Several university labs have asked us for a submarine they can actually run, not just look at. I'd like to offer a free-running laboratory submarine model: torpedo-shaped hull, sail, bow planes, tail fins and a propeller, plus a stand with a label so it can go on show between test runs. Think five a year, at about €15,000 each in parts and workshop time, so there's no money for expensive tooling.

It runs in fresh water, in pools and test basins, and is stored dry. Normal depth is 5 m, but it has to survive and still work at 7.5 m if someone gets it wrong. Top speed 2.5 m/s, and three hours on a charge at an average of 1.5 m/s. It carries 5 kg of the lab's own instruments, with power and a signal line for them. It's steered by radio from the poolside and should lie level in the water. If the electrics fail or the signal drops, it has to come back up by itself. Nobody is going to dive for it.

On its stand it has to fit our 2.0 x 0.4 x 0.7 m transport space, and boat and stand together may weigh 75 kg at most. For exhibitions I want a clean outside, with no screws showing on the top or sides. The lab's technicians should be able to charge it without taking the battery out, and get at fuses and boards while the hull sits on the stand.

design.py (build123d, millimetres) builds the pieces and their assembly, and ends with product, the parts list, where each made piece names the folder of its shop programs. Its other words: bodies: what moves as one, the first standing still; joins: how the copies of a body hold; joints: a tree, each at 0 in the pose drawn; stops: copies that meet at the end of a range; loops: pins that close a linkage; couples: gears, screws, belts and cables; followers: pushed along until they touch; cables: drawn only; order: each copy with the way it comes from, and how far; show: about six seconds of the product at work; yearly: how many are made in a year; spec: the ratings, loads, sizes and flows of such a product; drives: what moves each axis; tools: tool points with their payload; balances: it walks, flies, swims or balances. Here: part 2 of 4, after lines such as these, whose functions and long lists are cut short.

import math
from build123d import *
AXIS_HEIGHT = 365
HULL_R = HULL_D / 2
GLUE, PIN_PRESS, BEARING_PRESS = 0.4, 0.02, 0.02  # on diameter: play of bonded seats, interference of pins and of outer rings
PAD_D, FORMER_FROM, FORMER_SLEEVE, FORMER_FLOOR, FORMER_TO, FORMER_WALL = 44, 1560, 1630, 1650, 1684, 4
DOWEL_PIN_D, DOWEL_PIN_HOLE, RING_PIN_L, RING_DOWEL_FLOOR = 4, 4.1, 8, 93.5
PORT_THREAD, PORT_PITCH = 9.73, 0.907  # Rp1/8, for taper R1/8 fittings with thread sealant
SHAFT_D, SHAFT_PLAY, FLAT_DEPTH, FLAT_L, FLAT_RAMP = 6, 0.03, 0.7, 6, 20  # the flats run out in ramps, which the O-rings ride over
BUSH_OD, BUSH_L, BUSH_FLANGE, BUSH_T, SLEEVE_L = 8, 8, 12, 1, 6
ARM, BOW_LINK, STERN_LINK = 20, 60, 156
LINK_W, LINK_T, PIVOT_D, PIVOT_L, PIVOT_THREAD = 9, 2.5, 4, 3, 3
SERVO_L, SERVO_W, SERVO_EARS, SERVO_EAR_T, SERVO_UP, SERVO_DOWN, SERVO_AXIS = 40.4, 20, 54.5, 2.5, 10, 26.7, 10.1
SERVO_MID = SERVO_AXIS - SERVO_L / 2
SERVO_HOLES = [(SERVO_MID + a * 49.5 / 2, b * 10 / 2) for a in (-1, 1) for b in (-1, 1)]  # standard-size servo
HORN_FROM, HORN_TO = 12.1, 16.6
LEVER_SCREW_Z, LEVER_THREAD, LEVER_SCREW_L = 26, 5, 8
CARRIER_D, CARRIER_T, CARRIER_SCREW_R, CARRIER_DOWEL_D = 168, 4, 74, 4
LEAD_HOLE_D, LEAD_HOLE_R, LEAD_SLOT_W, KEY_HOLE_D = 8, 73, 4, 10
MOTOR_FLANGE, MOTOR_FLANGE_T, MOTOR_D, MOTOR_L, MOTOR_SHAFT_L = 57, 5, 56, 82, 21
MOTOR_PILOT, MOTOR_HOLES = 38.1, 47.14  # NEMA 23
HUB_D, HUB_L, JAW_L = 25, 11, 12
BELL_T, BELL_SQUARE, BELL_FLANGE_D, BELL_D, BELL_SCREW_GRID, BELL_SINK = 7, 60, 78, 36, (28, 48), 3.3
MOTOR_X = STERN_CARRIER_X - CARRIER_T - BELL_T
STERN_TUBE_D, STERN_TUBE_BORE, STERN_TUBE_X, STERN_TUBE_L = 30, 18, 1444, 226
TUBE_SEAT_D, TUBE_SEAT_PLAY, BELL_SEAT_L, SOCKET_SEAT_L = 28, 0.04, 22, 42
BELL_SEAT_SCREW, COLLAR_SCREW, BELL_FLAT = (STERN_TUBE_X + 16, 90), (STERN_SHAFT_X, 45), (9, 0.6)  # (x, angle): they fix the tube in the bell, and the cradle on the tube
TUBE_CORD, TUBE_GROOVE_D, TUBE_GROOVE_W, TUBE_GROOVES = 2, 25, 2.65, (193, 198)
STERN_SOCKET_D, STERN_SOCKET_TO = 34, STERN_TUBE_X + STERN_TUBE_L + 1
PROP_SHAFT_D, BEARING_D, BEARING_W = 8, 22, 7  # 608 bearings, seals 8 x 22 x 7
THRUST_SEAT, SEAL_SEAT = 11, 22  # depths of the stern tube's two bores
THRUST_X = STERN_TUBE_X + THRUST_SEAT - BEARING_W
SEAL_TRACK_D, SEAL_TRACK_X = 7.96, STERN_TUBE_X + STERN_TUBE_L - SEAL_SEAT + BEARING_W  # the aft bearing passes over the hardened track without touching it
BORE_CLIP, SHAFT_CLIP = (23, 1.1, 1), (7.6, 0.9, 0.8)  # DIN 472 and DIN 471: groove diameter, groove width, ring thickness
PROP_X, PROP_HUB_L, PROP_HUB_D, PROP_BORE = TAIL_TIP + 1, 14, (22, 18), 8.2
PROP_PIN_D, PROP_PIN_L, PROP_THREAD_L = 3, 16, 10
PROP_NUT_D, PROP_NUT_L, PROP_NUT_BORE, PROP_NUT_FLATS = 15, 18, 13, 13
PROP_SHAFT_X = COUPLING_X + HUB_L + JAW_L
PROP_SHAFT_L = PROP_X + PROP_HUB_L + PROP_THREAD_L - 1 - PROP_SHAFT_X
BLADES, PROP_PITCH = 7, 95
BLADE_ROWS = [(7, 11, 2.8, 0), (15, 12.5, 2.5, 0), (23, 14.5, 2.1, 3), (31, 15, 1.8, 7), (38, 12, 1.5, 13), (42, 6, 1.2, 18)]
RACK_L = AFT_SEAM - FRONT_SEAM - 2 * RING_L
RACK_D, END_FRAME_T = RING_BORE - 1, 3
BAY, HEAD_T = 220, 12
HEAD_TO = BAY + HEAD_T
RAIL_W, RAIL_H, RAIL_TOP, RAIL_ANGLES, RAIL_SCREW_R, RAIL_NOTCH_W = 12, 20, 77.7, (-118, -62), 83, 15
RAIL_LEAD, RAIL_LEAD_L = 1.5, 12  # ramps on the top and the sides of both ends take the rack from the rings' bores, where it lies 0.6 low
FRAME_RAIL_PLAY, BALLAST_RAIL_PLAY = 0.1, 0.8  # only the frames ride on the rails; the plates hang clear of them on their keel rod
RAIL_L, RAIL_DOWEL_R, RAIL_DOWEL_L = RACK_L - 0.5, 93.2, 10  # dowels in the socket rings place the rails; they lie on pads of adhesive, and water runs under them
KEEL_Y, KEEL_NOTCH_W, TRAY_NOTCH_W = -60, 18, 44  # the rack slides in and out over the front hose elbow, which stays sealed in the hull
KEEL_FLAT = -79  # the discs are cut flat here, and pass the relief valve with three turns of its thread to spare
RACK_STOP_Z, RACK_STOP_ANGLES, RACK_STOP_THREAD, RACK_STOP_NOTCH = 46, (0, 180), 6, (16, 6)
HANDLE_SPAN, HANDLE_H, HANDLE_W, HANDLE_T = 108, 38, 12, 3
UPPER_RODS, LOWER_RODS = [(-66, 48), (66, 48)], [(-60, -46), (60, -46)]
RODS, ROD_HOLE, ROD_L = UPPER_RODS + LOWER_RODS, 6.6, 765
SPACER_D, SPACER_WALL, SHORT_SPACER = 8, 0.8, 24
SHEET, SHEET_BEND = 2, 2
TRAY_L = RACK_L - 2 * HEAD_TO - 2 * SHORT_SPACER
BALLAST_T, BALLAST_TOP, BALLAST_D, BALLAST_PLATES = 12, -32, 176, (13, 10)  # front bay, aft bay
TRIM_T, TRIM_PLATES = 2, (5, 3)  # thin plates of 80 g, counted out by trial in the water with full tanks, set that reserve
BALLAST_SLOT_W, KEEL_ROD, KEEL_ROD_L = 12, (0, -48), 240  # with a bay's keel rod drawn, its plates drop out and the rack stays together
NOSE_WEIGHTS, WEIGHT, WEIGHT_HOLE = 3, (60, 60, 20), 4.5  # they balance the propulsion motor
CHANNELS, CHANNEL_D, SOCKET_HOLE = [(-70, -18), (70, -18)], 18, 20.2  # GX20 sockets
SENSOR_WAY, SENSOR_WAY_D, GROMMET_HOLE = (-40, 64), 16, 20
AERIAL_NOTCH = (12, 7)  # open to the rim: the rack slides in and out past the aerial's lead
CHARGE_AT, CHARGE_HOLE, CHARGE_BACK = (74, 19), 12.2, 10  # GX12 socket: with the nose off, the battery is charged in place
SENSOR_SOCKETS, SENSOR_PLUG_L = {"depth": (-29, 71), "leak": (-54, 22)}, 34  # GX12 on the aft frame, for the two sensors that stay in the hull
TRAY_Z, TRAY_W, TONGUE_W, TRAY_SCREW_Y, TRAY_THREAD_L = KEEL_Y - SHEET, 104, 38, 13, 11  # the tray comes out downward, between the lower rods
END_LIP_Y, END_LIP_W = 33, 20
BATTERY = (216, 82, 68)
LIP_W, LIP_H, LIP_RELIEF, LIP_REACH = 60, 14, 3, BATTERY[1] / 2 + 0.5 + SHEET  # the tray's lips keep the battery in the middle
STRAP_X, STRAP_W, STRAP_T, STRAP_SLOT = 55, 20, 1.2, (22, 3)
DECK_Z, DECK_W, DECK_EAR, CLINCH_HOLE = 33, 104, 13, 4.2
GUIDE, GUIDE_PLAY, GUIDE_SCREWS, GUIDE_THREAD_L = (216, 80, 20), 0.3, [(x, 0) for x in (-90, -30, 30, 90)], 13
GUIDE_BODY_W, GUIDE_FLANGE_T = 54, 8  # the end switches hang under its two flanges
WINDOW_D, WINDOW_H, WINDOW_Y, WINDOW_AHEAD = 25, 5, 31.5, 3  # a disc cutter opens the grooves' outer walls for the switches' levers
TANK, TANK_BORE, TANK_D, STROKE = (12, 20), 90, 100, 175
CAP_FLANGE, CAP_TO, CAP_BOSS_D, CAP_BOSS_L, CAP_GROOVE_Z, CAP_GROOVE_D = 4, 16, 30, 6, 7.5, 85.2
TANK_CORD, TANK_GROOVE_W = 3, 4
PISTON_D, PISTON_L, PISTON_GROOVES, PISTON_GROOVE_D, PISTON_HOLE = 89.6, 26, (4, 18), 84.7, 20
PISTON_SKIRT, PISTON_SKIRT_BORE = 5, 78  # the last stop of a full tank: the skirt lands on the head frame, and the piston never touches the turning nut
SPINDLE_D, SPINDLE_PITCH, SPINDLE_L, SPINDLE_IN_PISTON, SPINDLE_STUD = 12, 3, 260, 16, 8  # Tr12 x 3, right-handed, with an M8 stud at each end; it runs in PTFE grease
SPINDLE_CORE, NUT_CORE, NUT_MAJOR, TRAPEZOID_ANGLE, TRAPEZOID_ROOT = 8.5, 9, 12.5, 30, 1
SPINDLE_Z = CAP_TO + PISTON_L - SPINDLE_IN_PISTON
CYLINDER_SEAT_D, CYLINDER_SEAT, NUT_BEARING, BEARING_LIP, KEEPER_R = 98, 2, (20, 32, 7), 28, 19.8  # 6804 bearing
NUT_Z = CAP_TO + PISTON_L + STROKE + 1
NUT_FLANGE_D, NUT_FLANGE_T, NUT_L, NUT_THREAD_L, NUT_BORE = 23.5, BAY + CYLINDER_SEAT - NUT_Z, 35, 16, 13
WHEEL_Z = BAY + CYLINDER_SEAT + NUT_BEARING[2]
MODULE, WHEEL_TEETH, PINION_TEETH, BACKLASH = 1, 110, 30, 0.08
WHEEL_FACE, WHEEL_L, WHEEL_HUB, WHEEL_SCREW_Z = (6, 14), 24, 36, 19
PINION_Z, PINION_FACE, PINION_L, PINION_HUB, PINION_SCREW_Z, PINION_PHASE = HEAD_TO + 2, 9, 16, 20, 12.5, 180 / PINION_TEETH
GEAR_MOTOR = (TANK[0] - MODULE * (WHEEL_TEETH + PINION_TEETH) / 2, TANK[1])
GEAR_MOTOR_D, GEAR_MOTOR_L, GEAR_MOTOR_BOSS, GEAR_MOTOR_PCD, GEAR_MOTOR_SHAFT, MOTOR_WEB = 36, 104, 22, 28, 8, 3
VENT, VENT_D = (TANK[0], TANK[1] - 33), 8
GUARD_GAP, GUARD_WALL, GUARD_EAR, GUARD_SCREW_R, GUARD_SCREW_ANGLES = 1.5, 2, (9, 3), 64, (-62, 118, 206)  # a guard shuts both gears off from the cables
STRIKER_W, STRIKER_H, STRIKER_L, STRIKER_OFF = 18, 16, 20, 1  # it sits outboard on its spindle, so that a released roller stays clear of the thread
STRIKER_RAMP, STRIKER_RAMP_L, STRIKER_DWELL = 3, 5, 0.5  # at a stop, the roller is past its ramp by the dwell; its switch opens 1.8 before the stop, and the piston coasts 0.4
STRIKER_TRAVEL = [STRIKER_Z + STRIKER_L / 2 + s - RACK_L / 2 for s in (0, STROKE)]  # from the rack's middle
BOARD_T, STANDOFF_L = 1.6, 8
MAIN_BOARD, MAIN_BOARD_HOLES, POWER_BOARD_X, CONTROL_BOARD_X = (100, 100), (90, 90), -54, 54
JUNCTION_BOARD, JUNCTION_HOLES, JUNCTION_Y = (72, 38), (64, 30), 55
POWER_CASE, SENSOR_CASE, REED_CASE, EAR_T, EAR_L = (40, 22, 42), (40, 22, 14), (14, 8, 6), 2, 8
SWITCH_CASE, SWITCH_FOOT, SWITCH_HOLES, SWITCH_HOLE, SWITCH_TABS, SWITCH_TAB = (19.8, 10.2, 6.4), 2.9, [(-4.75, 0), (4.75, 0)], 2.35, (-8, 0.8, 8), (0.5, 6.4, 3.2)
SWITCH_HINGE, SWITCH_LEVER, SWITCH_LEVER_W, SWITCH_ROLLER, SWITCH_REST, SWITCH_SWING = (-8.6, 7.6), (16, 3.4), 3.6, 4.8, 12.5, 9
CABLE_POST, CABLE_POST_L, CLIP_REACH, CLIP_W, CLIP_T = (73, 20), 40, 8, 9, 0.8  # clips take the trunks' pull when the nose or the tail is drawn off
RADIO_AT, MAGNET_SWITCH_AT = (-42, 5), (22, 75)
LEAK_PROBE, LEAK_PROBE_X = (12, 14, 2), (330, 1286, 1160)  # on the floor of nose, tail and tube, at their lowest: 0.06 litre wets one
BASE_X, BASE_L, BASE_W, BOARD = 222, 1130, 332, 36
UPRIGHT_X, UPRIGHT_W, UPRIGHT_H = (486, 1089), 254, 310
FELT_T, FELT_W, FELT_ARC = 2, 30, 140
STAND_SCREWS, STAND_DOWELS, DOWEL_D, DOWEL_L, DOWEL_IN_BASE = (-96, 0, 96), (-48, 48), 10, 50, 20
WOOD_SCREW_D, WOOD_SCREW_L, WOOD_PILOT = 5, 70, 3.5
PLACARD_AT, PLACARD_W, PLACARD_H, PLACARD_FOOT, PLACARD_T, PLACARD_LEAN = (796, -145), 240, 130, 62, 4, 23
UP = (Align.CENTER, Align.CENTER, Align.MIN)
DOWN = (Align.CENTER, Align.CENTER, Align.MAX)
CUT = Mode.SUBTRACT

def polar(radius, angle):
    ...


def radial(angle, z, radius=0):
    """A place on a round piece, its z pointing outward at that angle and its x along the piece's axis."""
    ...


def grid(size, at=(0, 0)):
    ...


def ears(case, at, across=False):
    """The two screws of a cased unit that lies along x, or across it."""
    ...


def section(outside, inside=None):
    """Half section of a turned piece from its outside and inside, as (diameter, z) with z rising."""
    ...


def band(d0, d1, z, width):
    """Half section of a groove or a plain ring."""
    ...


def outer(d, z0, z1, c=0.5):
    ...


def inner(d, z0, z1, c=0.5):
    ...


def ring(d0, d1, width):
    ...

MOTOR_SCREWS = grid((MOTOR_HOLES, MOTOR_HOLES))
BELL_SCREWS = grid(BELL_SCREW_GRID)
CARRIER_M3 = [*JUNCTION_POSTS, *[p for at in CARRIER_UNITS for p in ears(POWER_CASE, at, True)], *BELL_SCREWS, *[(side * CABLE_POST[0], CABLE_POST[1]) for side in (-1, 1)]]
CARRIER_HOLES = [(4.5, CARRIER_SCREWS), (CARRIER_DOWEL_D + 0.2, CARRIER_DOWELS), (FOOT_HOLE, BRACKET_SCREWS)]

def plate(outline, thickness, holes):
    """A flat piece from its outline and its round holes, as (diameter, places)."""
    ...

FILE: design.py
def carrier_outline():
    with BuildSketch() as flat:
        Circle(CARRIER_D / 2)
        Circle((MOTOR_PILOT + 0.3) / 2, mode=CUT)
        with PolarLocations(LEAD_HOLE_R, 4):
            Circle(LEAD_HOLE_D / 2, mode=CUT)
            Rectangle(CARRIER_D, LEAD_SLOT_W, align=(Align.MIN, Align.CENTER), mode=CUT)  # a servo's lead is laid in from the rim
        with PolarLocations(0, 2, 0, 180):
            SlotCenterToCenter(2 * LEVER_SCREW_Z, KEY_HOLE_D, mode=CUT)  # a hexagon driver 4 x 200 reaches the levers' screws through these
    return flat.sketch


def make_carrier():
    return plate(carrier_outline(), CARRIER_T, [*CARRIER_HOLES, (4, MOTOR_SCREWS), (3, CARRIER_M3)])


# ================================================================ propeller drive
BELL_L = STERN_TUBE_X + BELL_SEAT_L - MOTOR_X
BELL_OUT = [(BELL_FLANGE_D, 0), (BELL_FLANGE_D, BELL_T), (MOTOR_PILOT, BELL_T), (MOTOR_PILOT, BELL_T + CARRIER_T), (BELL_D, BELL_T + CARRIER_T + 2), (BELL_D, BELL_L - 0.5), (BELL_D - 1, BELL_L)]
BELL_IN = [(MOTOR_PILOT + 0.7, 0), (MOTOR_PILOT + 0.05, 0.3), (MOTOR_PILOT + 0.05, 2), (TUBE_SEAT_D, 2), (TUBE_SEAT_D, BELL_L - 0.4), (TUBE_SEAT_D + 0.8, BELL_L)]
BELL_HOLES = [(4.5, MOTOR_SCREWS, BELL_T), (3.4, BELL_SCREWS, BELL_T), (6, BELL_SCREWS, BELL_SINK)]  # diameter, places, depth


def bell_outline():
    with BuildSketch() as flat:
        Rectangle(BELL_SQUARE, BELL_SQUARE)
        Circle(BELL_FLANGE_D / 2 - 0.5, mode=Mode.INTERSECT)
        with PolarLocations(LEVER_SCREW_Z + BELL_SQUARE / 2, 4):
            SlotCenterToCenter(BELL_SQUARE, KEY_HOLE_D, mode=CUT)
    return flat.sketch


def make_motor_bell():
    """The motor's pilot and the stern tube's seat are bored in one, so that the coupling runs in line."""
    with BuildPart() as bell:
        revolve(section(BELL_OUT, BELL_IN), Axis.Z)
        extrude(bell_outline(), BELL_L, mode=Mode.INTERSECT)
        for d, places, depth in BELL_HOLES:
            with Locations(*places):
                Cylinder(d / 2, depth, align=UP, mode=CUT)
        with Locations(radial(BELL_SEAT_SCREW[1], BELL_SEAT_SCREW[0] - MOTOR_X, BELL_D / 2 - BELL_FLAT[1])):
            Box(BELL_FLAT[0], BELL_D, 2, align=UP, mode=CUT)
            Hole(4.3 / 2, BELL_D / 2)
    return bell.part


TUBE_SEAT = TUBE_SEAT_D - TUBE_SEAT_PLAY
STERN_TUBE_OUT = [(TUBE_SEAT - 1, 0), (TUBE_SEAT, 0.5), (TUBE_SEAT, BELL_SEAT_L), (STERN_TUBE_D, BELL_SEAT_L), (STERN_TUBE_D, STERN_TUBE_L - SOCKET_SEAT_L - 1),
                  (TUBE_SEAT, STERN_TUBE_L - SOCKET_SEAT_L), (TUBE_SEAT, STERN_TUBE_L - 1), (TUBE_SEAT - 2, STERN_TUBE_L)]
STERN_TUBE_IN = [(BEARING_D + 1, 0), (BEARING_D, 0.5), (BEARING_D, THRUST_SEAT), (STERN_TUBE_BORE, THRUST_SEAT), (STERN_TUBE_BORE, STERN_TUBE_L - SEAL_SEAT),
                 (BEARING_D, STERN_TUBE_L - SEAL_SEAT), (BEARING_D, STERN_TUBE_L - 1), (BEARING_D + 0.8, STERN_TUBE_L)]
BORE_CLIP_Z = THRUST_SEAT - BEARING_W - BORE_CLIP[1]


def make_stern_tube():
    with BuildPart() as tube:
        revolve(section(STERN_TUBE_OUT, STERN_TUBE_IN), Axis.Z)
        revolve(band(STERN_TUBE_BORE, BORE_CLIP[0], BORE_CLIP_Z, BORE_CLIP[1]), Axis.Z, mode=CUT)
        for z in TUBE_GROOVES:
            revolve(band(TUBE_GROOVE_D, STERN_TUBE_D, z, TUBE_GROOVE_W), Axis.Z, mode=CUT)
        with Locations(*[radial(angle, x - STERN_TUBE_X) for x, angle in (BELL_SEAT_SCREW, COLLAR_SCREW)]):
            Cylinder(4 / 2, STERN_TUBE_D, align=UP, mode=CUT)  # M4
    return tube.part


STERN_SOCKET_L = STERN_SOCKET_TO - FORMER_SLEEVE
STERN_SOCKET_OUT = outer(STERN_SOCKET_D, 0, STERN_SOCKET_L)
STERN_SOCKET_IN = [(TUBE_SEAT_D + 2.4, 0), (TUBE_SEAT_D, 3.5), (TUBE_SEAT_D, STERN_SOCKET_L)]


def make_stern_socket():
    """It stays bonded in the tail; the stern tube plugs into it with two O-rings."""
    with BuildPart() as socket:
        revolve(section(STERN_SOCKET_OUT, STERN_SOCKET_IN), Axis.Z)
    return socket.part


PROP_SHAFT_OUT = outer(PROP_SHAFT_D, 0, PROP_SHAFT_L, 0.8)
SEAL_TRACK = (SEAL_TRACK_X - PROP_SHAFT_X, PROP_SHAFT_L - PROP_THREAD_L - 4)
SHAFT_CLIP_Z = [THRUST_X - PROP_SHAFT_X - SHAFT_CLIP[1], THRUST_X - PROP_SHAFT_X + BEARING_W]
PROP_PIN_Z = PROP_X + PROP_PIN_D / 2 - PROP_SHAFT_X
DRIVE_FLAT = PROP_SHAFT_D / 2 - 0.5


def make_propeller_shaft():
    with BuildPart() as shaft:
        revolve(section(PROP_SHAFT_OUT), Axis.Z)
        revolve(band(SEAL_TRACK_D, PROP_SHAFT_D + 1, SEAL_TRACK[0], SEAL_TRACK[1] - SEAL_TRACK[0]), Axis.Z, mode=CUT)
        for z in SHAFT_CLIP_Z:
            revolve(band(SHAFT_CLIP[0], PROP_SHAFT_D + 1, z, SHAFT_CLIP[1]), Axis.Z, mode=CUT)
        with Locations(radial(0, HUB_L / 2, DRIVE_FLAT)):
            Box(FLAT_L, 2 * PROP_SHAFT_D, PROP_SHAFT_D, align=UP, mode=CUT)
        with Locations(radial(90, PROP_PIN_Z)):
            Cylinder(PROP_PIN_D / 2, 2 * PROP_SHAFT_D, mode=CUT)
    return shaft.part


def make_propeller():
    with BuildPart() as blade:
        for radius, chord, thickness, skew in BLADE_ROWS:
            with BuildSketch(Plane.YZ.offset(radius)):
                with Locations((-radius * math.radians(skew), PROP_HUB_L / 2)):
                    Ellipse(chord / 2, thickness / 2, rotation=math.degrees(math.atan(PROP_PITCH / (2 * math.pi * radius))))
        loft()
    with BuildPart() as propeller:
        Cone(PROP_HUB_D[0] / 2, PROP_HUB_D[1] / 2, PROP_HUB_L, align=UP)
        with PolarLocations(0, BLADES):
            add(blade.part)
        Cylinder(PROP_BORE / 2, PROP_HUB_L, align=UP, mode=CUT)
        Box(PROP_PIN_D + 0.2, PROP_PIN_L + 1, PROP_PIN_D, align=UP, mode=CUT)
    return propeller.part


PROP_NUT_OUT = [(PROP_NUT_D - 1, 0), (PROP_NUT_D, 0.5), (PROP_NUT_D, PROP_NUT_L - 2), (PROP_NUT_D - 4, PROP_NUT_L)]


def make_propeller_nut():
    with BuildPart() as nut:
        revolve(section(PROP_NUT_OUT), Axis.Z)
        Cylinder(PROP_SHAFT_D / 2, PROP_NUT_BORE, align=UP, mode=CUT)
        with Locations(*[radial(a, FLAT_L / 2, PROP_NUT_FLATS / 2) for a in (90, 270)]):
            Box(FLAT_L, PROP_NUT_D, 2, align=UP, mode=CUT)  # spanner flats
    return nut.part


# ================================================================ rack
RAIL_SCREWS = [polar(RAIL_SCREW_R, a) for a in RAIL_ANGLES]
RAIL_THREAD_L = 14


def make_rail():
    with BuildPart() as rail:
        with Locations((RAIL_TOP + RAIL_H / 2, 0, 0)):
            Box(RAIL_H, RAIL_W, RAIL_L, align=UP)
        for plane, faces in ((Plane.XZ, [(RAIL_TOP, 1)]), (Plane.YZ, [(-RAIL_W / 2, 1), (RAIL_W / 2, -1)])):
            with BuildSketch(plane):
                for face, inward in faces:
                    for end, way in ((0, 1), (RAIL_L, -1)):
                        Polygon((face, end), (face + inward * RAIL_LEAD, end), (face, end + way * RAIL_LEAD_L), align=None)
            extrude(amount=HULL_R, both=True, mode=CUT)
        with Locations((RAIL_SCREW_R, 0, 0)):
            Cylinder(5 / 2, RAIL_THREAD_L, align=UP, mode=CUT)  # M5
        with Locations((RAIL_DOWEL_R, 0, 0), (RAIL_DOWEL_R, 0, RAIL_L)):
            Cylinder(DOWEL_PIN_HOLE / 2, RAIL_DOWEL_L + 2, mode=CUT)
    return rail.part


def rack_outline(d=RACK_D, rail_play=FRAME_RAIL_PLAY, ways=(), top=None, keel=KEEL_NOTCH_W, stops=()):
    """A disc of the rack, with notches for the rails, the hose elbow, the aerial's lead and the stop screws that it passes, and round ways, as (diameter, places)."""
    with BuildSketch() as flat:
        Circle(d / 2)
        with Locations((0, KEEL_FLAT)):
            Rectangle(d, d, align=(Align.CENTER, Align.MAX), mode=CUT)
        with Locations((0, KEEL_Y)):
            RectangleRounded(keel, d / 2, 3, align=(Align.CENTER, Align.MAX), mode=CUT)
        for angle in stops:
            with Locations(polar(d / 2, angle)):
                RectangleRounded(2 * RACK_STOP_NOTCH[1], RACK_STOP_NOTCH[0], 2, rotation=angle, mode=CUT)
        if rail_play:
            with PolarLocations(RAIL_TOP - rail_play + RAIL_H / 2, 2, RAIL_ANGLES[0], RAIL_ANGLES[1] - RAIL_ANGLES[0], endpoint=True):
                RectangleRounded(RAIL_H, RAIL_NOTCH_W, 1.5, mode=CUT)
        for way, places in ways:
            with Locations(*places):
                Circle(way / 2, mode=CUT)
        if top is None:
            with Locations((0, d / 2)):
                RectangleRounded(AERIAL_NOTCH[0], 2 * AERIAL_NOTCH[1], 3, mode=CUT)
        else:
            with Locations((0, top + d / 2)):
                Rectangle(2 * d, d, mode=CUT)
            fillet(flat.vertices().group_by(Axis.Y)[-1], 3)
    return flat.sketch


END_FRAME_WAYS = [(ROD_HOLE, [*RODS, KEEL_ROD]), (CAP_BOSS_D + 0.3, [TANK]), (SOCKET_HOLE, CHANNELS)]
FRONT_FRAME_M3 = [*ears(SENSOR_CASE, RADIO_AT, True), *ears(REED_CASE, MAGNET_SWITCH_AT)]


def front_frame_outline():
    return rack_outline(rail_play=None, stops=RACK_STOP_ANGLES, ways=[*END_FRAME_WAYS, (5.5, RAIL_SCREWS), (CHARGE_HOLE, [CHARGE_AT]), (GROMMET_HOLE, [SENSOR_WAY])])


def make_front_frame():
    return plate(front_frame_outline(), END_FRAME_T, [(3, FRONT_FRAME_M3)])


def aft_frame_outline():
    return rack_outline(ways=[*END_FRAME_WAYS, (CHARGE_HOLE, SENSOR_SOCKETS.values())])


def make_aft_frame():
    return plate(aft_frame_outline(), END_FRAME_T, [])


HANDLE_FEET = [(x, 0) for x, _ in UPPER_RODS]


def make_handle():
    """A strap under the two upper rods' nuts at each end, by which the rack is drawn and carried; its feet lie on z = 0."""
    leg, foot, t = HANDLE_SPAN / 2, HANDLE_FEET[1][0], HANDLE_T
    with BuildPart() as handle:
        with BuildSketch(Plane.XZ) as strap:
            Polygon((0, HANDLE_H - t), (leg - t, HANDLE_H - t), (leg - t, 0), (foot, 0), (foot, t), (leg, t), (leg, HANDLE_H), (0, HANDLE_H), align=None)
            for corner, radius in (((leg - t, HANDLE_H - t), t), ((leg, HANDLE_H), 2 * t), ((leg, t), t), ((leg - t, 0), 2 * t)):
                fillet(strap.vertices().sort_by_distance((*corner, 0))[0], radius)
        extrude(amount=HANDLE_W / 2, both=True)
        with Locations(HANDLE_FEET[1]):
            Cylinder(HANDLE_W / 2, t, align=UP)
            Cylinder(ROD_HOLE / 2, t, align=UP, mode=CUT)
        mirror(about=Plane.YZ)
    return handle.part


KEEPERS = [(TANK[0] + u, TANK[1] + v) for u, v in (polar(KEEPER_R, a) for a in (90, 210, 330))]
GEAR_MOTOR_HOLES = [polar(GEAR_MOTOR_PCD / 2, a) for a in (45, 135, 225, 315)]
GEAR_MOTOR_SCREWS = [(GEAR_MOTOR[0] + u, GEAR_MOTOR[1] + v) for u, v in GEAR_MOTOR_HOLES]
HEAD_HOLES = [(ROD_HOLE, [*RODS, KEEL_ROD]), (CHANNEL_D, CHANNELS), (SENSOR_WAY_D, [SENSOR_WAY]), (VENT_D, [VENT]), (3.4, GEAR_MOTOR_SCREWS)]
HEAD_POCKETS = [(TANK, CYLINDER_SEAT_D + 0.3, CYLINDER_SEAT), (TANK, NUT_BEARING[1] - BEARING_PRESS, CYLINDER_SEAT + NUT_BEARING[2]),
                (GEAR_MOTOR, GEAR_MOTOR_D + 1, HEAD_T - MOTOR_WEB), (GEAR_MOTOR, GEAR_MOTOR_BOSS + 0.1, HEAD_T)]  # place, diameter, depth
GUARD_SCREWS = [(TANK[0] + u, TANK[1] + v) for u, v in (polar(GUARD_SCREW_R, a) for a in GUARD_SCREW_ANGLES)]
TRAY_THREADS = [(side * TRAY_SCREW_Y, KEEL_Y, HEAD_T / 2) for side in (-1, 1)]


def head_frame_outline():
    return rack_outline(ways=[(BEARING_LIP, [TANK])], keel=TRAY_NOTCH_W, stops=RACK_STOP_ANGLES[1:])


def make_head_frame():
    """A frame of the rack, and the tank's head with the seats of its cylinder, bearing and motor."""
    with BuildPart() as frame:
        add(plate(head_frame_outline(), HEAD_T, [*HEAD_HOLES, (4, KEEPERS), (3, GUARD_SCREWS)]))
        for at, d, depth in HEAD_POCKETS:
            with Locations(at):
                Cylinder(d / 2, depth, align=UP, mode=CUT)
        with Locations(*[Location(at, (-90, 0, 0)) for at in TRAY_THREADS]):
            Cylinder(4 / 2, TRAY_THREAD_L, align=UP, mode=CUT)  # M4
    return frame.part


def ballast_outline():
    with BuildSketch() as flat:
        add(rack_outline(BALLAST_D, BALLAST_RAIL_PLAY, top=BALLAST_TOP))
        with Locations(*[(x, y - SPACER_D / 2 - 0.3 + HULL_R / 2) for x, y in LOWER_RODS]):
            SlotOverall(HULL_R, BALLAST_SLOT_W, rotation=90, mode=CUT)  # the rods' spacers lie in these
    return flat.sketch


def make_ballast_plate():
    return plate(ballast_outline(), BALLAST_T, [(ROD_HOLE, [KEEL_ROD])])


def trim_outline():
    with BuildSketch() as flat:
        add(ballast_outline())
        with Locations(KEEL_ROD):
            Circle(ROD_HOLE / 2, mode=CUT)
    return flat.sketch


def make_trim_plate():
    return plate(trim_outline(), TRIM_T, [])


def make_nose_weight():
    with BuildPart() as weight:
        Box(*WEIGHT, align=UP)
        with Locations(*MOTOR_SCREWS):
            Cylinder(WEIGHT_HOLE / 2, WEIGHT[2], align=UP, mode=CUT)
    return weight.part


SPACERS = {"bay": BAY, "tray": TRAY_L - 2 * SHEET, "short": SHORT_SPACER, "long": RACK_L - 2 * HEAD_TO}


def spacer(kind):
    return ring(SPACER_D - 2 * SPACER_WALL, SPACER_D, SPACERS[kind])


def make_bay_spacer():
    return spacer("bay")


def make_tray_spacer():
    return spacer("tray")


def make_short_spacer():
    return spacer("short")


def make_long_spacer():
    return spacer("long")


STRAP_SLOTS = grid((2 * STRAP_X, BATTERY[1] + STRAP_T))
TRAY_BEND_X, TRAY_BEND_H = TRAY_L / 2 - SHEET - SHEET_BEND, SHEET + SHEET_BEND
TRAY_SCREWS = grid((RACK_L - 2 * BAY - HEAD_T, 2 * TRAY_SCREW_Y))


def tray_floor():
    with BuildSketch() as flat:
        Rectangle(2 * TRAY_BEND_X, TRAY_W)
        RectangleRounded(RACK_L - 2 * BAY - 1, TONGUE_W, 3)
        with Locations(*TRAY_SCREWS):
            Circle(4.5 / 2, mode=CUT)
        with Locations(*STRAP_SLOTS):
            SlotOverall(STRAP_SLOT[0] + STRAP_SLOT[1], STRAP_SLOT[1], mode=CUT)
        with Locations(*[(0, side * (LIP_REACH - TRAY_BEND_H + TRAY_W / 2)) for side in (-1, 1)]):
            Rectangle(LIP_W + 2 * LIP_RELIEF, TRAY_W, mode=CUT)
    return flat.sketch


def tray_lip(y, width):
    """From the top of its bend, as (y, z)."""
    with BuildSketch() as flat:
        with Locations((y, TRAY_Z + TRAY_BEND_H)):
            Rectangle(width, LIP_H - TRAY_BEND_H, align=(Align.CENTER, Align.MIN))
        fillet(flat.vertices().group_by(Axis.Y)[-1], 3)
    return flat.sketch


def deck_floor():
    wing, reach = UPPER_RODS[1][0] + DECK_EAR / 2, TRAY_BEND_X
    with BuildSketch() as flat:
        Rectangle(2 * reach, 2 * wing)
        with Locations((0, -DECK_W / 2 - wing / 2), (0, DECK_W / 2 + wing / 2)):
            RectangleRounded(2 * reach - 24, wing, 6, mode=CUT)  # cables come up through the waist
    return flat.sketch


def deck_ears():
    """The two ears of one end, from the top of their bend, as (y, z)."""
    with BuildSketch() as flat:
        with Locations(*UPPER_RODS):
            Circle(DECK_EAR / 2)
            Rectangle(DECK_EAR, UPPER_RODS[0][1] - DECK_Z - TRAY_BEND_H, align=(Align.CENTER, Align.MAX))
            Circle(ROD_HOLE / 2, mode=CUT)
    return flat.sketch


def upstand(wall, reach, z, bends):
    """A wall that is bent up from a sheet at height z, its outer face at x = reach; bends: (y, width) of each."""
    with BuildPart() as bent:
        extrude(Plane.YZ.offset(reach - SHEET) * wall, SHEET, dir=(1, 0, 0))
        for y, width in bends:
            with BuildSketch(Plane.XZ.offset(-y)):
                with Locations((reach - TRAY_BEND_H, z + TRAY_BEND_H)):
                    Circle(TRAY_BEND_H)
                    Circle(SHEET_BEND, mode=CUT)
                    Rectangle(TRAY_BEND_H, TRAY_BEND_H, align=(Align.MIN, Align.MAX), mode=Mode.INTERSECT)
            extrude(amount=width / 2, both=True)
    return bent.part


def make_battery_tray():
    with BuildPart() as tray:
        with Locations((0, 0, TRAY_Z)):
            add(plate(tray_floor(), SHEET, []))
        with PolarLocations(0, 2):
            for y in (-END_LIP_Y, END_LIP_Y):
                add(upstand(tray_lip(y, END_LIP_W), TRAY_L / 2, TRAY_Z, [(y, END_LIP_W)]))
        with PolarLocations(0, 2, 90):
            add(upstand(tray_lip(0, LIP_W), LIP_REACH, TRAY_Z, [(0, LIP_W)]))
    return tray.part


DECK_POSTS = [p for x in (POWER_BOARD_X, CONTROL_BOARD_X) for p in grid(MAIN_BOARD_HOLES, (x, 0))]


def make_deck():
    with BuildPart() as deck:
        with Locations((0, 0, DECK_Z)):
            add(plate(deck_floor(), SHEET, [(CLINCH_HOLE, DECK_POSTS), (3.4, GUIDE_SCREWS)]))
        with PolarLocations(0, 2):
            add(upstand(deck_ears(), TRAY_L / 2, DECK_Z, [(y, DECK_EAR) for y, _ in UPPER_RODS]))
    return deck.part


GUIDE_GROOVE = (STRIKER_W + GUIDE_PLAY, GUIDE[2] - (DECK_Z - TANK[1] - STRIKER_H / 2) + 0.5)  # width, depth
GROOVE_Y = TANK[0] + STRIKER_OFF
PRESSED_ROLLER = Vector(*SWITCH_HINGE) + Vector(*SWITCH_LEVER).rotate(Axis.Z, SWITCH_REST - SWITCH_SWING)
SWITCH_Y, SWITCH_Z = GROOVE_Y + STRIKER_W / 2 + SWITCH_ROLLER / 2 + PRESSED_ROLLER.Y, GUIDE[2] - GUIDE_FLANGE_T - SWITCH_CASE[2] / 2
SWITCH_OVERHANG = STRIKER_L / 2 - STRIKER_RAMP_L - STRIKER_DWELL - PRESSED_ROLLER.X
# the four end switches on the guide: (x, side of the hull, the way along x in which the striker runs onto it); each lever trails
END_SWITCHES = {f"{tank} {state}": (side * (x + way * SWITCH_OVERHANG), side, side * way)
                for tank, side in (("front", 1), ("aft", -1)) for state, x, way in zip(("empty", "full"), STRIKER_TRAVEL, (-1, 1))}
SWITCH_SCREWS = [(x + u, side * SWITCH_Y) for x, side, _ in END_SWITCHES.values() for u, _ in SWITCH_HOLES]
WINDOWS = [(x + way * WINDOW_AHEAD, side * WINDOW_Y) for x, side, way in END_SWITCHES.values()]


def make_spindle_guide():
    """Under the deck. Each striker slides between two of its walls, which take the spindle's torque as a couple and carry its free end."""
    with BuildPart() as guide:
        Box(GUIDE[0], GUIDE_BODY_W, GUIDE[2], align=UP)
        with Locations((0, 0, GUIDE[2])):
            Box(*GUIDE[:2], GUIDE_FLANGE_T, align=DOWN)
        with Locations((0, -GROOVE_Y), (0, GROOVE_Y)):
            Box(GUIDE[0], *GUIDE_GROOVE, align=UP, mode=CUT)
        with Locations(*[(*at, SWITCH_Z) for at in WINDOWS]):
            Cylinder(WINDOW_D / 2, WINDOW_H, mode=CUT)
        with Locations(*[(*at, GUIDE[2]) for at in SWITCH_SCREWS]):
            Cylinder(2 / 2, GUIDE_FLANGE_T, align=DOWN, mode=CUT)  # M2
        with Locations(*[(*at, GUIDE[2]) for at in GUIDE_SCREWS]):
            Cylinder(3 / 2, GUIDE_THREAD_L, align=DOWN, mode=CUT)  # M3
    return guide.part


# ================================================================ piston tanks
CYLINDER_L = BAY + CYLINDER_SEAT - CAP_FLANGE
CYLINDER_OUT = [(TANK_D - 1, 0), (TANK_D, 0.5), (TANK_D, CYLINDER_L - CYLINDER_SEAT - 2), (CYLINDER_SEAT_D, CYLINDER_L - CYLINDER_SEAT - 1),
                (CYLINDER_SEAT_D, CYLINDER_L - 0.5), (CYLINDER_SEAT_D - 1, CYLINDER_L)]
CYLINDER_IN = [(TANK_BORE + 2, 0), (TANK_BORE, 2.5), (TANK_BORE, CYLINDER_L - 2.5), (TANK_BORE + 2, CYLINDER_L)]
CAP_OUT = [(CAP_BOSS_D - 1, -CAP_BOSS_L), (CAP_BOSS_D, 0.5 - CAP_BOSS_L), (CAP_BOSS_D, 0), (TANK_D, 0), (TANK_D, CAP_FLANGE),
           (TANK_BORE - 0.3, CAP_FLANGE), (TANK_BORE - 0.3, CAP_TO - 1), (TANK_BORE - 2.3, CAP_TO)]

PISTON_OUT = outer(PISTON_D, 0, PISTON_L + PISTON_SKIRT, 1)
NUT_OUT = [(NUT_FLANGE_D - 1, 0), (NUT_FLANGE_D, 0.5), (NUT_FLANGE_D, NUT_FLANGE_T), (NUT_BEARING[0], NUT_FLANGE_T), (NUT_BEARING[0], WHEEL_Z - NUT_Z),
           (NUT_BEARING[0] - 0.04, WHEEL_Z - NUT_Z + 1), (NUT_BEARING[0] - 0.04, NUT_L - 0.5), (NUT_BEARING[0] - 1, NUT_L)]
NUT_IN = [(NUT_BORE, 0), (NUT_CORE, (NUT_BORE - NUT_CORE) / 2), (NUT_CORE, NUT_THREAD_L), (NUT_BORE, NUT_THREAD_L), (NUT_BORE, NUT_L)]
NUT_FLAT, NUT_FLAT_Z = NUT_BEARING[0] / 2 - 0.8, WHEEL_Z + WHEEL_SCREW_Z - NUT_Z
WHEEL_D, PINION_D = MODULE * (WHEEL_TEETH + 2), MODULE * (PINION_TEETH + 2)
WHEEL_OUT = [(NUT_FLANGE_D, 0), (NUT_FLANGE_D, WHEEL_FACE[0]), (WHEEL_D, WHEEL_FACE[0]), (WHEEL_D, WHEEL_FACE[1]), (WHEEL_HUB, WHEEL_FACE[1]),
             (WHEEL_HUB, WHEEL_L - 0.5), (WHEEL_HUB - 1, WHEEL_L)]
WHEEL_IN = inner(NUT_BEARING[0], 0, WHEEL_L, 0.3)
PINION_OUT = [(PINION_D, 0), (PINION_D, PINION_FACE), (PINION_HUB, PINION_FACE), (PINION_HUB, PINION_L - 0.5), (PINION_HUB - 1, PINION_L)]
PINION_IN = inner(GEAR_MOTOR_SHAFT, 0, PINION_L, 0.3)


def make_cylinder():
    """Bored from thick tube, honed to H8 and hard anodised."""
    with BuildPart() as cylinder:
        revolve(section(CYLINDER_OUT, CYLINDER_IN), Axis.Z)
    return cylinder.part


def make_tank_cap():
    with BuildPart() as cap:
        revolve(section(CAP_OUT), Axis.Z)
        revolve(band(CAP_GROOVE_D, TANK_D, CAP_GROOVE_Z, TANK_GROOVE_W), Axis.Z, mode=CUT)
        Cylinder(PORT_THREAD / 2, 2 * CAP_TO, mode=CUT)
    return cap.part


def make_piston():
    with BuildPart() as piston:
        revolve(section(PISTON_OUT), Axis.Z)
        for z in PISTON_GROOVES:
            revolve(band(PISTON_GROOVE_D, TANK_D, z, TANK_GROOVE_W), Axis.Z, mode=CUT)
        with Locations((0, 0, PISTON_L)):
            Cylinder(PISTON_SKIRT_BORE / 2, PISTON_SKIRT, align=UP, mode=CUT)
            Cylinder(SPINDLE_STUD / 2, PISTON_HOLE, align=DOWN, mode=CUT)
    return piston.part


def trapezoid_turn(root, mouth):
    """One turn of a trapezoidal groove between two diameters; it starts on +x, centred on z = 0."""
    wide = TRAPEZOID_ROOT + abs(mouth - root) * math.tan(math.radians(TRAPEZOID_ANGLE / 2))
    with BuildPart() as groove:
        with BuildLine():
            Helix(SPINDLE_PITCH, SPINDLE_PITCH, (root + mouth) / 4)
        with BuildSketch(Plane.XZ):
            Polygon((root / 2, -TRAPEZOID_ROOT / 2), (mouth / 2, -wide / 2), (mouth / 2, wide / 2), (root / 2, TRAPEZOID_ROOT / 2), align=None)
        sweep(is_frenet=True)
    return groove.part


def make_spindle_nut():
    with BuildPart() as nut:
        revolve(section(NUT_OUT, NUT_IN), Axis.Z)
        with Locations(*[(0, 0, z) for z in range(-SPINDLE_PITCH, NUT_THREAD_L + 1, SPINDLE_PITCH)]):
            add(trapezoid_turn(NUT_MAJOR, NUT_CORE - 0.4), mode=CUT)
        with Locations(radial(90, NUT_FLAT_Z, NUT_FLAT)):
            Box(FLAT_L, NUT_FLANGE_D, 2, align=UP, mode=CUT)
    return nut.part


def tooth_gaps(teeth, z, phase=0):
    """The gaps of an involute spur gear of 20 degrees; a tooth stands at the angle phase."""
    pitch_r = MODULE * teeth / 2
    base_r, involute = pitch_r * math.cos(math.radians(20)), lambda a: math.tan(a) - a
    half = lambda r: (math.pi * MODULE / 2 + BACKLASH) / 2 / pitch_r - involute(math.radians(20)) + involute(math.acos(min(base_r / r, 1)))
    flank = [polar(r, math.degrees(half(r))) for r in (pitch_r - 1.25 * MODULE, pitch_r - 0.1 * MODULE, pitch_r + 1.1 * MODULE)]
    with BuildSketch() as gap:
        with BuildLine():
            one, other = ThreePointArc(*flank), ThreePointArc(*[(u, -v) for u, v in flank])
            Line(one @ 0, other @ 0)
            Line(one @ 1, other @ 1)
        make_face()
    with BuildSketch(Plane.XY.offset(z)) as gaps:
        with PolarLocations(0, teeth, phase + 180 / teeth):
            add(gap.sketch)
    return gaps.sketch


def make_gear_wheel():
    with BuildPart() as wheel:
        revolve(section(WHEEL_OUT, WHEEL_IN), Axis.Z)
        extrude(tooth_gaps(WHEEL_TEETH, WHEEL_FACE[0]), WHEEL_FACE[1] - WHEEL_FACE[0], dir=(0, 0, 1), mode=CUT)
        with Locations(radial(90, WHEEL_SCREW_Z)):
            Cylinder(4 / 2, WHEEL_HUB, align=UP, mode=CUT)  # M4 set screw
    return wheel.part


PINION_SCREW_ANGLE = 90


def make_pinion():
    with BuildPart() as pinion:
        revolve(section(PINION_OUT, PINION_IN), Axis.Z)
        extrude(tooth_gaps(PINION_TEETH, 0), PINION_FACE, dir=(0, 0, 1), mode=CUT)
        with Locations(radial(PINION_SCREW_ANGLE, PINION_SCREW_Z)):
            Cylinder(4 / 2, PINION_HUB, align=UP, mode=CUT)  # M4 set screw
    return pinion.part


def make_gear_guard():
    """A hood over wheel and pinion, on the head frame's inner face; the air from behind the piston leaves it round the spindle."""
    gears = [(TANK, WHEEL_D, WHEEL_Z + WHEEL_FACE[1]), (TANK, WHEEL_HUB, WHEEL_Z + WHEEL_L), (GEAR_MOTOR, PINION_D, PINION_Z + PINION_FACE), (GEAR_MOTOR, PINION_HUB, PINION_Z + PINION_L)]
    spacer = Vector(*UPPER_RODS[1]) - Vector(*TANK)
    with BuildPart() as guard:
        with BuildSketch():
            for at in GUARD_SCREWS:
                SlotArc(Edge.make_line(TANK, at), GUARD_EAR[0])
            with Locations(*GUARD_SCREWS):
                Circle(3.4 / 2, mode=CUT)
        extrude(amount=GUARD_EAR[1])
        for beyond, mode in ((GUARD_GAP + GUARD_WALL, Mode.ADD), (GUARD_GAP, CUT)):
            for at, d, top in gears:
                with Locations(at):
                    Cylinder(d / 2 + beyond, top - HEAD_TO + beyond, align=UP, mode=mode)
        with Locations(TANK):
            Cylinder(SPINDLE_D / 2 + GUARD_GAP, 2 * WHEEL_L, align=UP, mode=CUT)
        with Locations(Location(UPPER_RODS[1], (0, 0, math.degrees(math.atan2(spacer.Y, spacer.X))))):
            Box(SPACER_D + 0.8, SPACER_D + 0.8, WHEEL_L, align=UP, mode=CUT)  # a rod's spacer fills this gap
    return guard.part


def make_striker():
    """A block on the spindle's end, which keeps it from turning; the ramps on its outer side press the end switches."""
    back, face = STRIKER_OFF - STRIKER_W / 2, STRIKER_OFF + STRIKER_W / 2
    with BuildPart() as striker:
        with BuildSketch(Plane.XZ):
            Polygon((back, 0), (face - STRIKER_RAMP, 0), (face, STRIKER_RAMP_L), (face, STRIKER_L - STRIKER_RAMP_L), (face - STRIKER_RAMP, STRIKER_L), (back, STRIKER_L), align=None)
        extrude(amount=STRIKER_H / 2, both=True)
        Cylinder(SPINDLE_STUD / 2, STRIKER_L, align=UP, mode=CUT)
        with Locations(radial(-90, STRIKER_L / 2)):
            Cylinder(4 / 2, STRIKER_H, align=UP, mode=CUT)  # M4 set screw
    return striker.part


# ================================================================ circuit boards
BOARD_HOLE, BOARD_CORNER = 3.2, 3


def board(size, holes):
    with BuildSketch() as flat:
        RectangleRounded(*size, BOARD_CORNER)
    return plate(flat.sketch, BOARD_T, [(BOARD_HOLE, grid(holes))])


def make_power_board():
    return board(MAIN_BOARD, MAIN_BOARD_HOLES)


def make_control_board():
    return board(MAIN_BOARD, MAIN_BOARD_HOLES)


def make_junction_board():
    return board(JUNCTION_BOARD, JUNCTION_HOLES)


# ================================================================ stand
BASE_SCREWS = [(x, y) for x in UPRIGHT_X for y in STAND_SCREWS]
BASE_DOWELS = [(x, y) for x in UPRIGHT_X for y in STAND_DOWELS]
SADDLE_R, SADDLE_Z = HULL_R + FELT_T, AXIS_HEIGHT - BOARD
SCREW_SINK, PILOT_DEPTH, DOWEL_DEPTH = 0.5, WOOD_SCREW_L - BOARD + 4, DOWEL_L - DOWEL_IN_BASE + 2


def base_outline():
    with BuildSketch() as flat:
        with Locations((BASE_X + BASE_L / 2, 0)):
            Rectangle(BASE_L, BASE_W)
    return flat.sketch


def make_base():
    with BuildPart() as base:
        extrude(base_outline(), BOARD)
        with Locations(*[(x, y, BOARD) for x, y in BASE_DOWELS]):
            Hole(DOWEL_D / 2, DOWEL_IN_BASE)
        with Locations(*[Location((x, y, 0), (180, 0, 0)) for x, y in BASE_SCREWS]):
            CounterSinkHole((WOOD_SCREW_D + 0.5) / 2, WOOD_SCREW_D + SCREW_SINK, counter_sink_angle=90)
    return base.part


def upright_outline():
    with BuildSketch() as flat:
        Rectangle(UPRIGHT_W, UPRIGHT_H, align=(Align.CENTER, Align.MIN))
        with Locations((0, SADDLE_Z)):
            Circle(SADDLE_R, mode=CUT)
    return flat.sketch


def make_upright():
    """Lying flat, its foot on y = 0."""
    with BuildPart() as upright:
        extrude(upright_outline(), BOARD)
        for places, d, depth in ((STAND_SCREWS, WOOD_PILOT, PILOT_DEPTH), (STAND_DOWELS, DOWEL_D, DOWEL_DEPTH)):
            with Locations(*[Location((x, 0, BOARD / 2), (90, 0, 0)) for x in places]):
                Hole(d / 2, depth)
    return upright.part


def make_felt_pad():
    with BuildPart() as pad:
        with BuildSketch(Plane.YZ):
            Circle(SADDLE_R)
            Circle(HULL_R, mode=CUT)
            Polygon((0, 0), polar(4 * HULL_R, -90 - FELT_ARC / 2), polar(4 * HULL_R, -90 + FELT_ARC / 2), align=None, mode=Mode.INTERSECT)
        extrude(amount=FELT_W / 2, both=True)
    return pad.part


def make_placard():
    """Its foot lies on z = 0, and its bend's axis over y = 0."""
    with BuildPart() as placard:
        with BuildSketch(Plane.YZ):
            Rectangle(PLACARD_FOOT, PLACARD_T, align=(Align.MIN, Align.MIN))
            with BuildLine():
                outside, inside = (CenterArc((0, 2 * PLACARD_T), r, -90, -90 - PLACARD_LEAN) for r in (2 * PLACARD_T, PLACARD_T))
                rise = Vector(*polar(PLACARD_H, 90 - PLACARD_LEAN))
                Polyline(outside @ 1, outside @ 1 + rise, inside @ 1 + rise, inside @ 1)
                Line(outside @ 0, inside @ 0)
            make_face()
        extrude(amount=PLACARD_W / 2, both=True)
    return placard.part


# ================================================================ bought parts
def cap_screw(d, length):
    """ISO 4762."""
    head, key = {2: (3.8, 1.5), 3: (5.5, 2.5), 4: (7, 3), 5: (8.5, 4)}[d]
    return screw([(0.76 * d, -length), (d, 0.12 * d - length), (d, 0), (head, 0), (head, 0.9 * d), (head - 0.2 * d, d)], key, 0.55 * d)


def button_screw(d, length):
    """ISO 7380."""
    top = 0.55 * d
    return screw([(0.76 * d, -length), (d, 0.12 * d - length), (d, 0), (1.9 * d, 0), (1.9 * d, 0.15 * top), (1.6 * d, 0.55 * top), (d, top)], {3: 2, 4: 2.5}[d], 0.33 * d)


def set_screw(d, length):
    """ISO 4026."""
    return screw([(0.76 * d, -length), (d, 0.12 * d - length), (d, 0)], d / 2, 0.45 * d)


def make_stop_screw():
    """ISO 4017, M6 x 8: an open spanner reaches it beside the tank."""
    return hexagon(10, 0, 4, [(RACK_STOP_THREAD - 1.2, -8), (RACK_STOP_THREAD, -7.4), (RACK_STOP_THREAD, 0)])


def make_keeper_screw():
    """ISO 7380-2, M4 x 8: its flange reaches over the bearing's outer ring."""
    return screw([(3, -8), (4, -7.5), (4, 0), (9.4, 0), (9.4, 0.8), (7, 0.8), (6, 1.6), (4, 2.2)], 2.5, 1.3)


def make_shoulder_screw():
    return screw([(PIVOT_THREAD, -4), (PIVOT_THREAD, 0), (PIVOT_D, 0), (PIVOT_D, PIVOT_L), (7, PIVOT_L), (7, PIVOT_L + 3)], 2, 1.5)


def make_wood_screw():
    d = WOOD_SCREW_D
    return screw([(0.4, -WOOD_SCREW_L), (d, 1.2 * d - WOOD_SCREW_L), (d, -d / 2), (2 * d, 0)], 3, 2)


def screw(outside, key, depth):
    with BuildPart() as piece:
        revolve(section(outside), Axis.Z)
        with BuildSketch(Plane.XY.offset(outside[-1][1])):
            RegularPolygon(key / 2, 6, major_radius=False)
        extrude(amount=-depth, mode=CUT)
    return piece.part


def turned(outside, inside=None):
    with BuildPart() as piece:
        revolve(section(outside, inside), Axis.Z)
    return piece.part


def hexagon(flats, z0, z1, outside=None, inside=None):
    """A nut or fitting: a hexagon on a turned body, with its bore."""
    with BuildPart() as piece:
        with BuildSketch(Plane.XY.offset(z0)):
            RegularPolygon(flats / 2, 6, major_radius=False)
        extrude(amount=z1 - z0)
        if outside:
            revolve(section(outside), Axis.Z)
        if inside:
            revolve(section(inside), Axis.Z, mode=CUT)
    return piece.part


def lock_nut(d):
    """ISO 10511."""
    flats, body, height = {3: (5.5, 2.4, 4), 6: (10, 5.2, 7)}[d]
    return hexagon(flats, 0, body, [(0.94 * flats, 0), (0.94 * flats, height - 1), (0.8 * flats, height)], [(d, 0), (d, height)])


def o_ring(bore, cord):
    with BuildPart() as piece:
        Torus((bore + cord) / 2, cord / 2)
    return piece.part


def circlip(groove, thickness, width, lug, gap):
    """In its groove, the gap at -y; width and lug are negative for a bore's."""
    with BuildPart() as clip:
        with BuildSketch():
            radii = sorted((groove / 2, groove / 2 + lug))
            Circle(radii[1])
            Rectangle(gap + 5, groove, align=(Align.CENTER, Align.MAX), mode=Mode.INTERSECT)
            Circle(radii[0], mode=CUT)
            add(Circle(max(groove / 2, groove / 2 + width), mode=Mode.PRIVATE) - Circle(min(groove / 2, groove / 2 + width), mode=Mode.PRIVATE))
            Rectangle(gap, groove, align=(Align.CENTER, Align.MAX), mode=CUT)
        extrude(amount=thickness)
    return clip.part


def make_bush():
    return turned([(BUSH_OD - 0.6, BUSH_T - BUSH_L), (BUSH_OD, BUSH_T - BUSH_L + 0.5), (BUSH_OD, 0), (BUSH_FLANGE, 0), (BUSH_FLANGE, BUSH_T)],
                  [(SHAFT_D, BUSH_T - BUSH_L), (SHAFT_D, BUSH_T - 0.3), (SHAFT_D + 0.6, BUSH_T)])


def make_sleeve_bush():
    return turned(outer(BUSH_OD, 0, SLEEVE_L, 0.3), inner(SHAFT_D, 0, SLEEVE_L, 0.2))


def grommet(hole, bore, panel, lip, lip_t):
    """The panel reaches down from z = 0."""
    with BuildPart() as piece:
        with Locations((0, 0, 0), (0, 0, -panel - lip_t)):
            Cylinder(lip / 2, lip_t, align=UP)
        fillet(piece.edges().filter_by(GeomType.CIRCLE), 0.4 * lip_t)
        Cylinder(hole / 2, panel, align=DOWN)
        revolve(section(inner(bore, -panel - lip_t, lip_t, 0.2)), Axis.Z, mode=CUT)
    return piece.part


def cable_clip(d):
    """A P-clip about its screw; the cable runs along y, on the side of -x."""
    with BuildPart() as clip:
        with BuildSketch(Plane.XZ):
            with Locations((CLIP_W / 2, 0)):
                Rectangle(CLIP_REACH + CLIP_W / 2, 2 * CLIP_T, align=(Align.MAX, Align.MIN))
            with Locations((-CLIP_REACH, 2 * CLIP_T + d / 2)):
                Circle(CLIP_T + d / 2)
                Circle(d / 2, mode=CUT)
        extrude(amount=CLIP_W / 2, both=True)
        Cylinder(3.4 / 2, 2 * CLIP_T, align=UP, mode=CUT)
    return clip.part


def standoff(length):
    return hexagon(5.5, 0, length, [(3, -6), (3, 0)], [(3, length - 6), (3, length)])


def make_shaft_seal():
    """Its open side, with the lip, faces the water at +z."""
    return turned([(BEARING_D - 1, 0), (BEARING_D, 0.7), (BEARING_D, 6.3), (BEARING_D - 1, 7), (18, 7), (18, 2), (12.2, 2), (12.6, 6.6), (11.2, 6.6)],
                  [(11, 0), (10.8, 2), (PROP_SHAFT_D - 0.2, 5)])


def make_servo_case():
    with BuildPart() as case:
        with Locations((SERVO_MID, 0, -SERVO_DOWN)):
            Box(SERVO_L, SERVO_W, SERVO_UP + SERVO_DOWN, align=UP)
        fillet(case.edges().filter_by(Axis.Z), 1)
        with BuildSketch():
            with Locations((SERVO_MID, 0)):
                RectangleRounded(SERVO_EARS, SERVO_W, 1.6)
            with Locations(*SERVO_HOLES):
                Circle(4.4 / 2, mode=CUT)
        extrude(amount=SERVO_EAR_T)
        with Locations((0, 0, SERVO_UP)):
            Cylinder(13 / 2, 1.6, align=UP)
        with Locations((0, 0, SERVO_UP - 4)):
            Cylinder(6 / 2, 6, align=UP, mode=CUT)
    return case.part


def make_servo_horn():
    """The output spline with its aluminium horn, which points to -y, and the horn's screw."""
    with BuildPart() as horn:
        with BuildSketch(Plane.XY.offset(HORN_FROM)):
            with Locations((0, -ARM / 2)):
                SlotCenterToCenter(ARM, 8, rotation=90)
            Circle(5)
            with Locations((0, -ARM)):
                Circle(PIVOT_THREAD / 2, mode=CUT)
        extrude(amount=HORN_TO - HORN_FROM)
        revolve(section([(5.9, SERVO_UP - 4), (5.9, HORN_TO), (5.4, HORN_TO), (5.4, HORN_TO + 1.5)]), Axis.Z)
    return horn.part


def make_motor_stator():
    """The flange's face lies on z = 0, the body at -z."""
    with BuildPart() as motor:
        with BuildSketch():
            RectangleRounded(MOTOR_FLANGE, MOTOR_FLANGE, 4)
            with Locations(*MOTOR_SCREWS):
                Circle(4.5 / 2, mode=CUT)
        extrude(amount=-MOTOR_FLANGE_T)
        revolve(section([(MOTOR_D - 4, -MOTOR_L), (MOTOR_D, 2 - MOTOR_L), (MOTOR_D, 0), (MOTOR_PILOT, 0), (MOTOR_PILOT, 1.6)]), Axis.Z)
        Cylinder(PROP_SHAFT_D / 2 + 0.05, 40, mode=CUT)
    return motor.part


def flatted_shaft(d, z0, z1, flat, flat_from):
    with BuildPart() as shaft:
        revolve(section(outer(d, z0, z1, 0.4)), Axis.Z)
        with Locations((flat + d / 2, 0, flat_from)):
            Box(d, d, z1, align=UP, mode=CUT)
    return shaft.part


def make_coupling_hub():
    with BuildPart() as hub:
        Cylinder(HUB_D / 2, HUB_L + JAW_L - 1, align=UP)
        with BuildSketch(Plane.XY.offset(HUB_L)):
            Circle(6)
            for a in (90, 270):
                Polygon((0, 0), polar(3 * HUB_D, a - 65), polar(3 * HUB_D, a + 65), align=None)
        extrude(amount=JAW_L, mode=CUT)
        Cylinder(PROP_SHAFT_D / 2, HUB_L, align=UP, mode=CUT)
        with Locations(radial(0, HUB_L / 2)):
            Cylinder(4 / 2, HUB_D, align=UP, mode=CUT)
    return hub.part


def make_coupling_spider():
    with BuildPart() as spider:
        with BuildSketch():
            for a in (45, 135, 225, 315):
                Polygon((0, 0), polar(HUB_D, a - 20), polar(HUB_D, a + 20), align=None)
            Circle(5.8)
            Circle(HUB_D / 2 - 0.2, mode=Mode.INTERSECT)
        extrude(amount=JAW_L - 0.2)
    return spider.part


def make_spindle():
    ends, top = outer(SPINDLE_STUD, 0, SPINDLE_L, 0.8), SPINDLE_L - STRIKER_L
    shoulders = [(SPINDLE_STUD, SPINDLE_IN_PISTON), *outer(SPINDLE_D, SPINDLE_IN_PISTON, top, 0.3), (SPINDLE_STUD, top)]
    phase = (NUT_Z - SPINDLE_Z + SPINDLE_PITCH / 2) % SPINDLE_PITCH  # its ridge lies in the nut's groove
    with BuildPart() as spindle:
        revolve(section(ends[:2] + shoulders + ends[2:]), Axis.Z)
        with Locations(*[(0, 0, phase + SPINDLE_PITCH * n) for n in range(SPINDLE_IN_PISTON // SPINDLE_PITCH - 1, top // SPINDLE_PITCH + 1)]):
            add(trapezoid_turn(SPINDLE_CORE, SPINDLE_D + 0.4), mode=CUT)
    return spindle.part


def make_gear_motor():
    """Gearbox, motor and encoder; the gearbox's face lies on z = 0."""
    d = GEAR_MOTOR_D
    with BuildPart() as motor:
        revolve(section([(d - 4, -GEAR_MOTOR_L), (d - 4, -90), (d - 0.4, -90), (d - 0.4, -33), (d, -33), (d, 0), (GEAR_MOTOR_BOSS, 0), (GEAR_MOTOR_BOSS, 2.5)]), Axis.Z)
        with Locations((0, 0, -GEAR_MOTOR_L)):
            Box(15, 5, 4.5, align=DOWN)  # six-way plug
        with Locations(*GEAR_MOTOR_HOLES):
            Cylinder(3 / 2, 14, mode=CUT)
        Cylinder(GEAR_MOTOR_SHAFT / 2 + 0.1, 14, mode=CUT)
    return motor.part


def cased(size):
    """A potted unit with two mounting ears."""
    with BuildPart() as case:
        Box(*size, align=UP)
        fillet(case.edges().filter_by(Axis.Z), 1.5)
        with BuildSketch():
            SlotOverall(size[0] + 2 * EAR_L, 7.6)
            with Locations(*ears(size, (0, 0))):
                Circle(3.4 / 2, mode=CUT)
        extrude(amount=EAR_T)
    return case.part


def make_end_switch():
    """Its middle plane lies on z = 0."""
    with BuildPart() as case:
        with Locations((0, SWITCH_CASE[1] / 2 - SWITCH_FOOT)):
            Box(*SWITCH_CASE)
        chamfer(case.edges().filter_by(Axis.Z), 0.4)
        with Locations(*[(x, -SWITCH_FOOT - SWITCH_TAB[1] / 2) for x in SWITCH_TABS]):
            Box(*SWITCH_TAB)
        with Locations(*SWITCH_HOLES):
            Cylinder(SWITCH_HOLE / 2, SWITCH_CASE[2], mode=CUT)
        with Locations(SWITCH_HINGE):
            Cylinder(0.65, SWITCH_LEVER_W + 0.2, mode=CUT)
    return case.part


def make_switch_lever():
    """About its hinge, along x."""
    reach, rise = SWITCH_LEVER
    with BuildPart() as lever:
        Cylinder(0.6, SWITCH_LEVER_W)
        with Locations((reach / 2, 0)):
            Box(reach, 0.3, SWITCH_LEVER_W)
        with Locations((reach, rise / 2)):
            Box(2, rise + 0.3, SWITCH_LEVER_W)
        with Locations(SWITCH_LEVER):
            Cylinder(SWITCH_ROLLER / 2, SWITCH_LEVER_W - 0.6)
    return lever.part


def make_leak_probe():
    with BuildSketch() as flat:
        RectangleRounded(*LEAK_PROBE[:2], 2)
    return plate(flat.sketch, LEAK_PROBE[2], [])


def make_battery():
    with BuildPart() as pack:
        Box(*BATTERY, align=UP)
        fillet(pack.edges().filter_by(Axis.Z), 8)
        fillet(pack.edges().group_by(Axis.Z)[0], 2)
    return pack.part


def make_battery_strap():
    with BuildPart() as strap:
        with BuildSketch(Plane.YZ):
            RectangleRounded(BATTERY[1] + 2 * STRAP_T, BATTERY[2] + SHEET + 2 * STRAP_T, STRAP_T)
            Rectangle(BATTERY[1], BATTERY[2] + SHEET, mode=CUT)
        extrude(amount=STRAP_W / 2, both=True)
    return strap.part


def panel_socket(pins):
    """GX20: the panel's back lies on z = 0, the plug comes from +z."""
    with BuildPart() as socket:
        revolve(section([(20, -8.5), (20, -2.5), (24, -2.5), (24, 0), (20, 0), (20, 13)], [(0, -8.5), (0, 1), (17, 1), (17, 13)]), Axis.Z)
        with Locations((0, 0, -13.5)):
            with PolarLocations(5.5, pins):
                Cylinder(1, 5, align=UP)
    return socket.part


def make_charge_socket():
    """GX12, lying as the GX20."""
    return turned([(6, -CHARGE_BACK), (6, -6.5), (12, -6.5), (12, -2), (15, -2), (15, 0), (12, 0), (12, 9.5)], [(0, -CHARGE_BACK), (0, 1), (9.6, 1), (9.6, 9.5)])


def make_sensor_plug():
    """GX12."""
    return turned([(9.3, 1), (9.3, 10.1), (12, 10.1), (12, 5.5), (15, 5.5), (15, 14), (12.5, 14), (12.5, 28), (8, 1 + SENSOR_PLUG_L)])
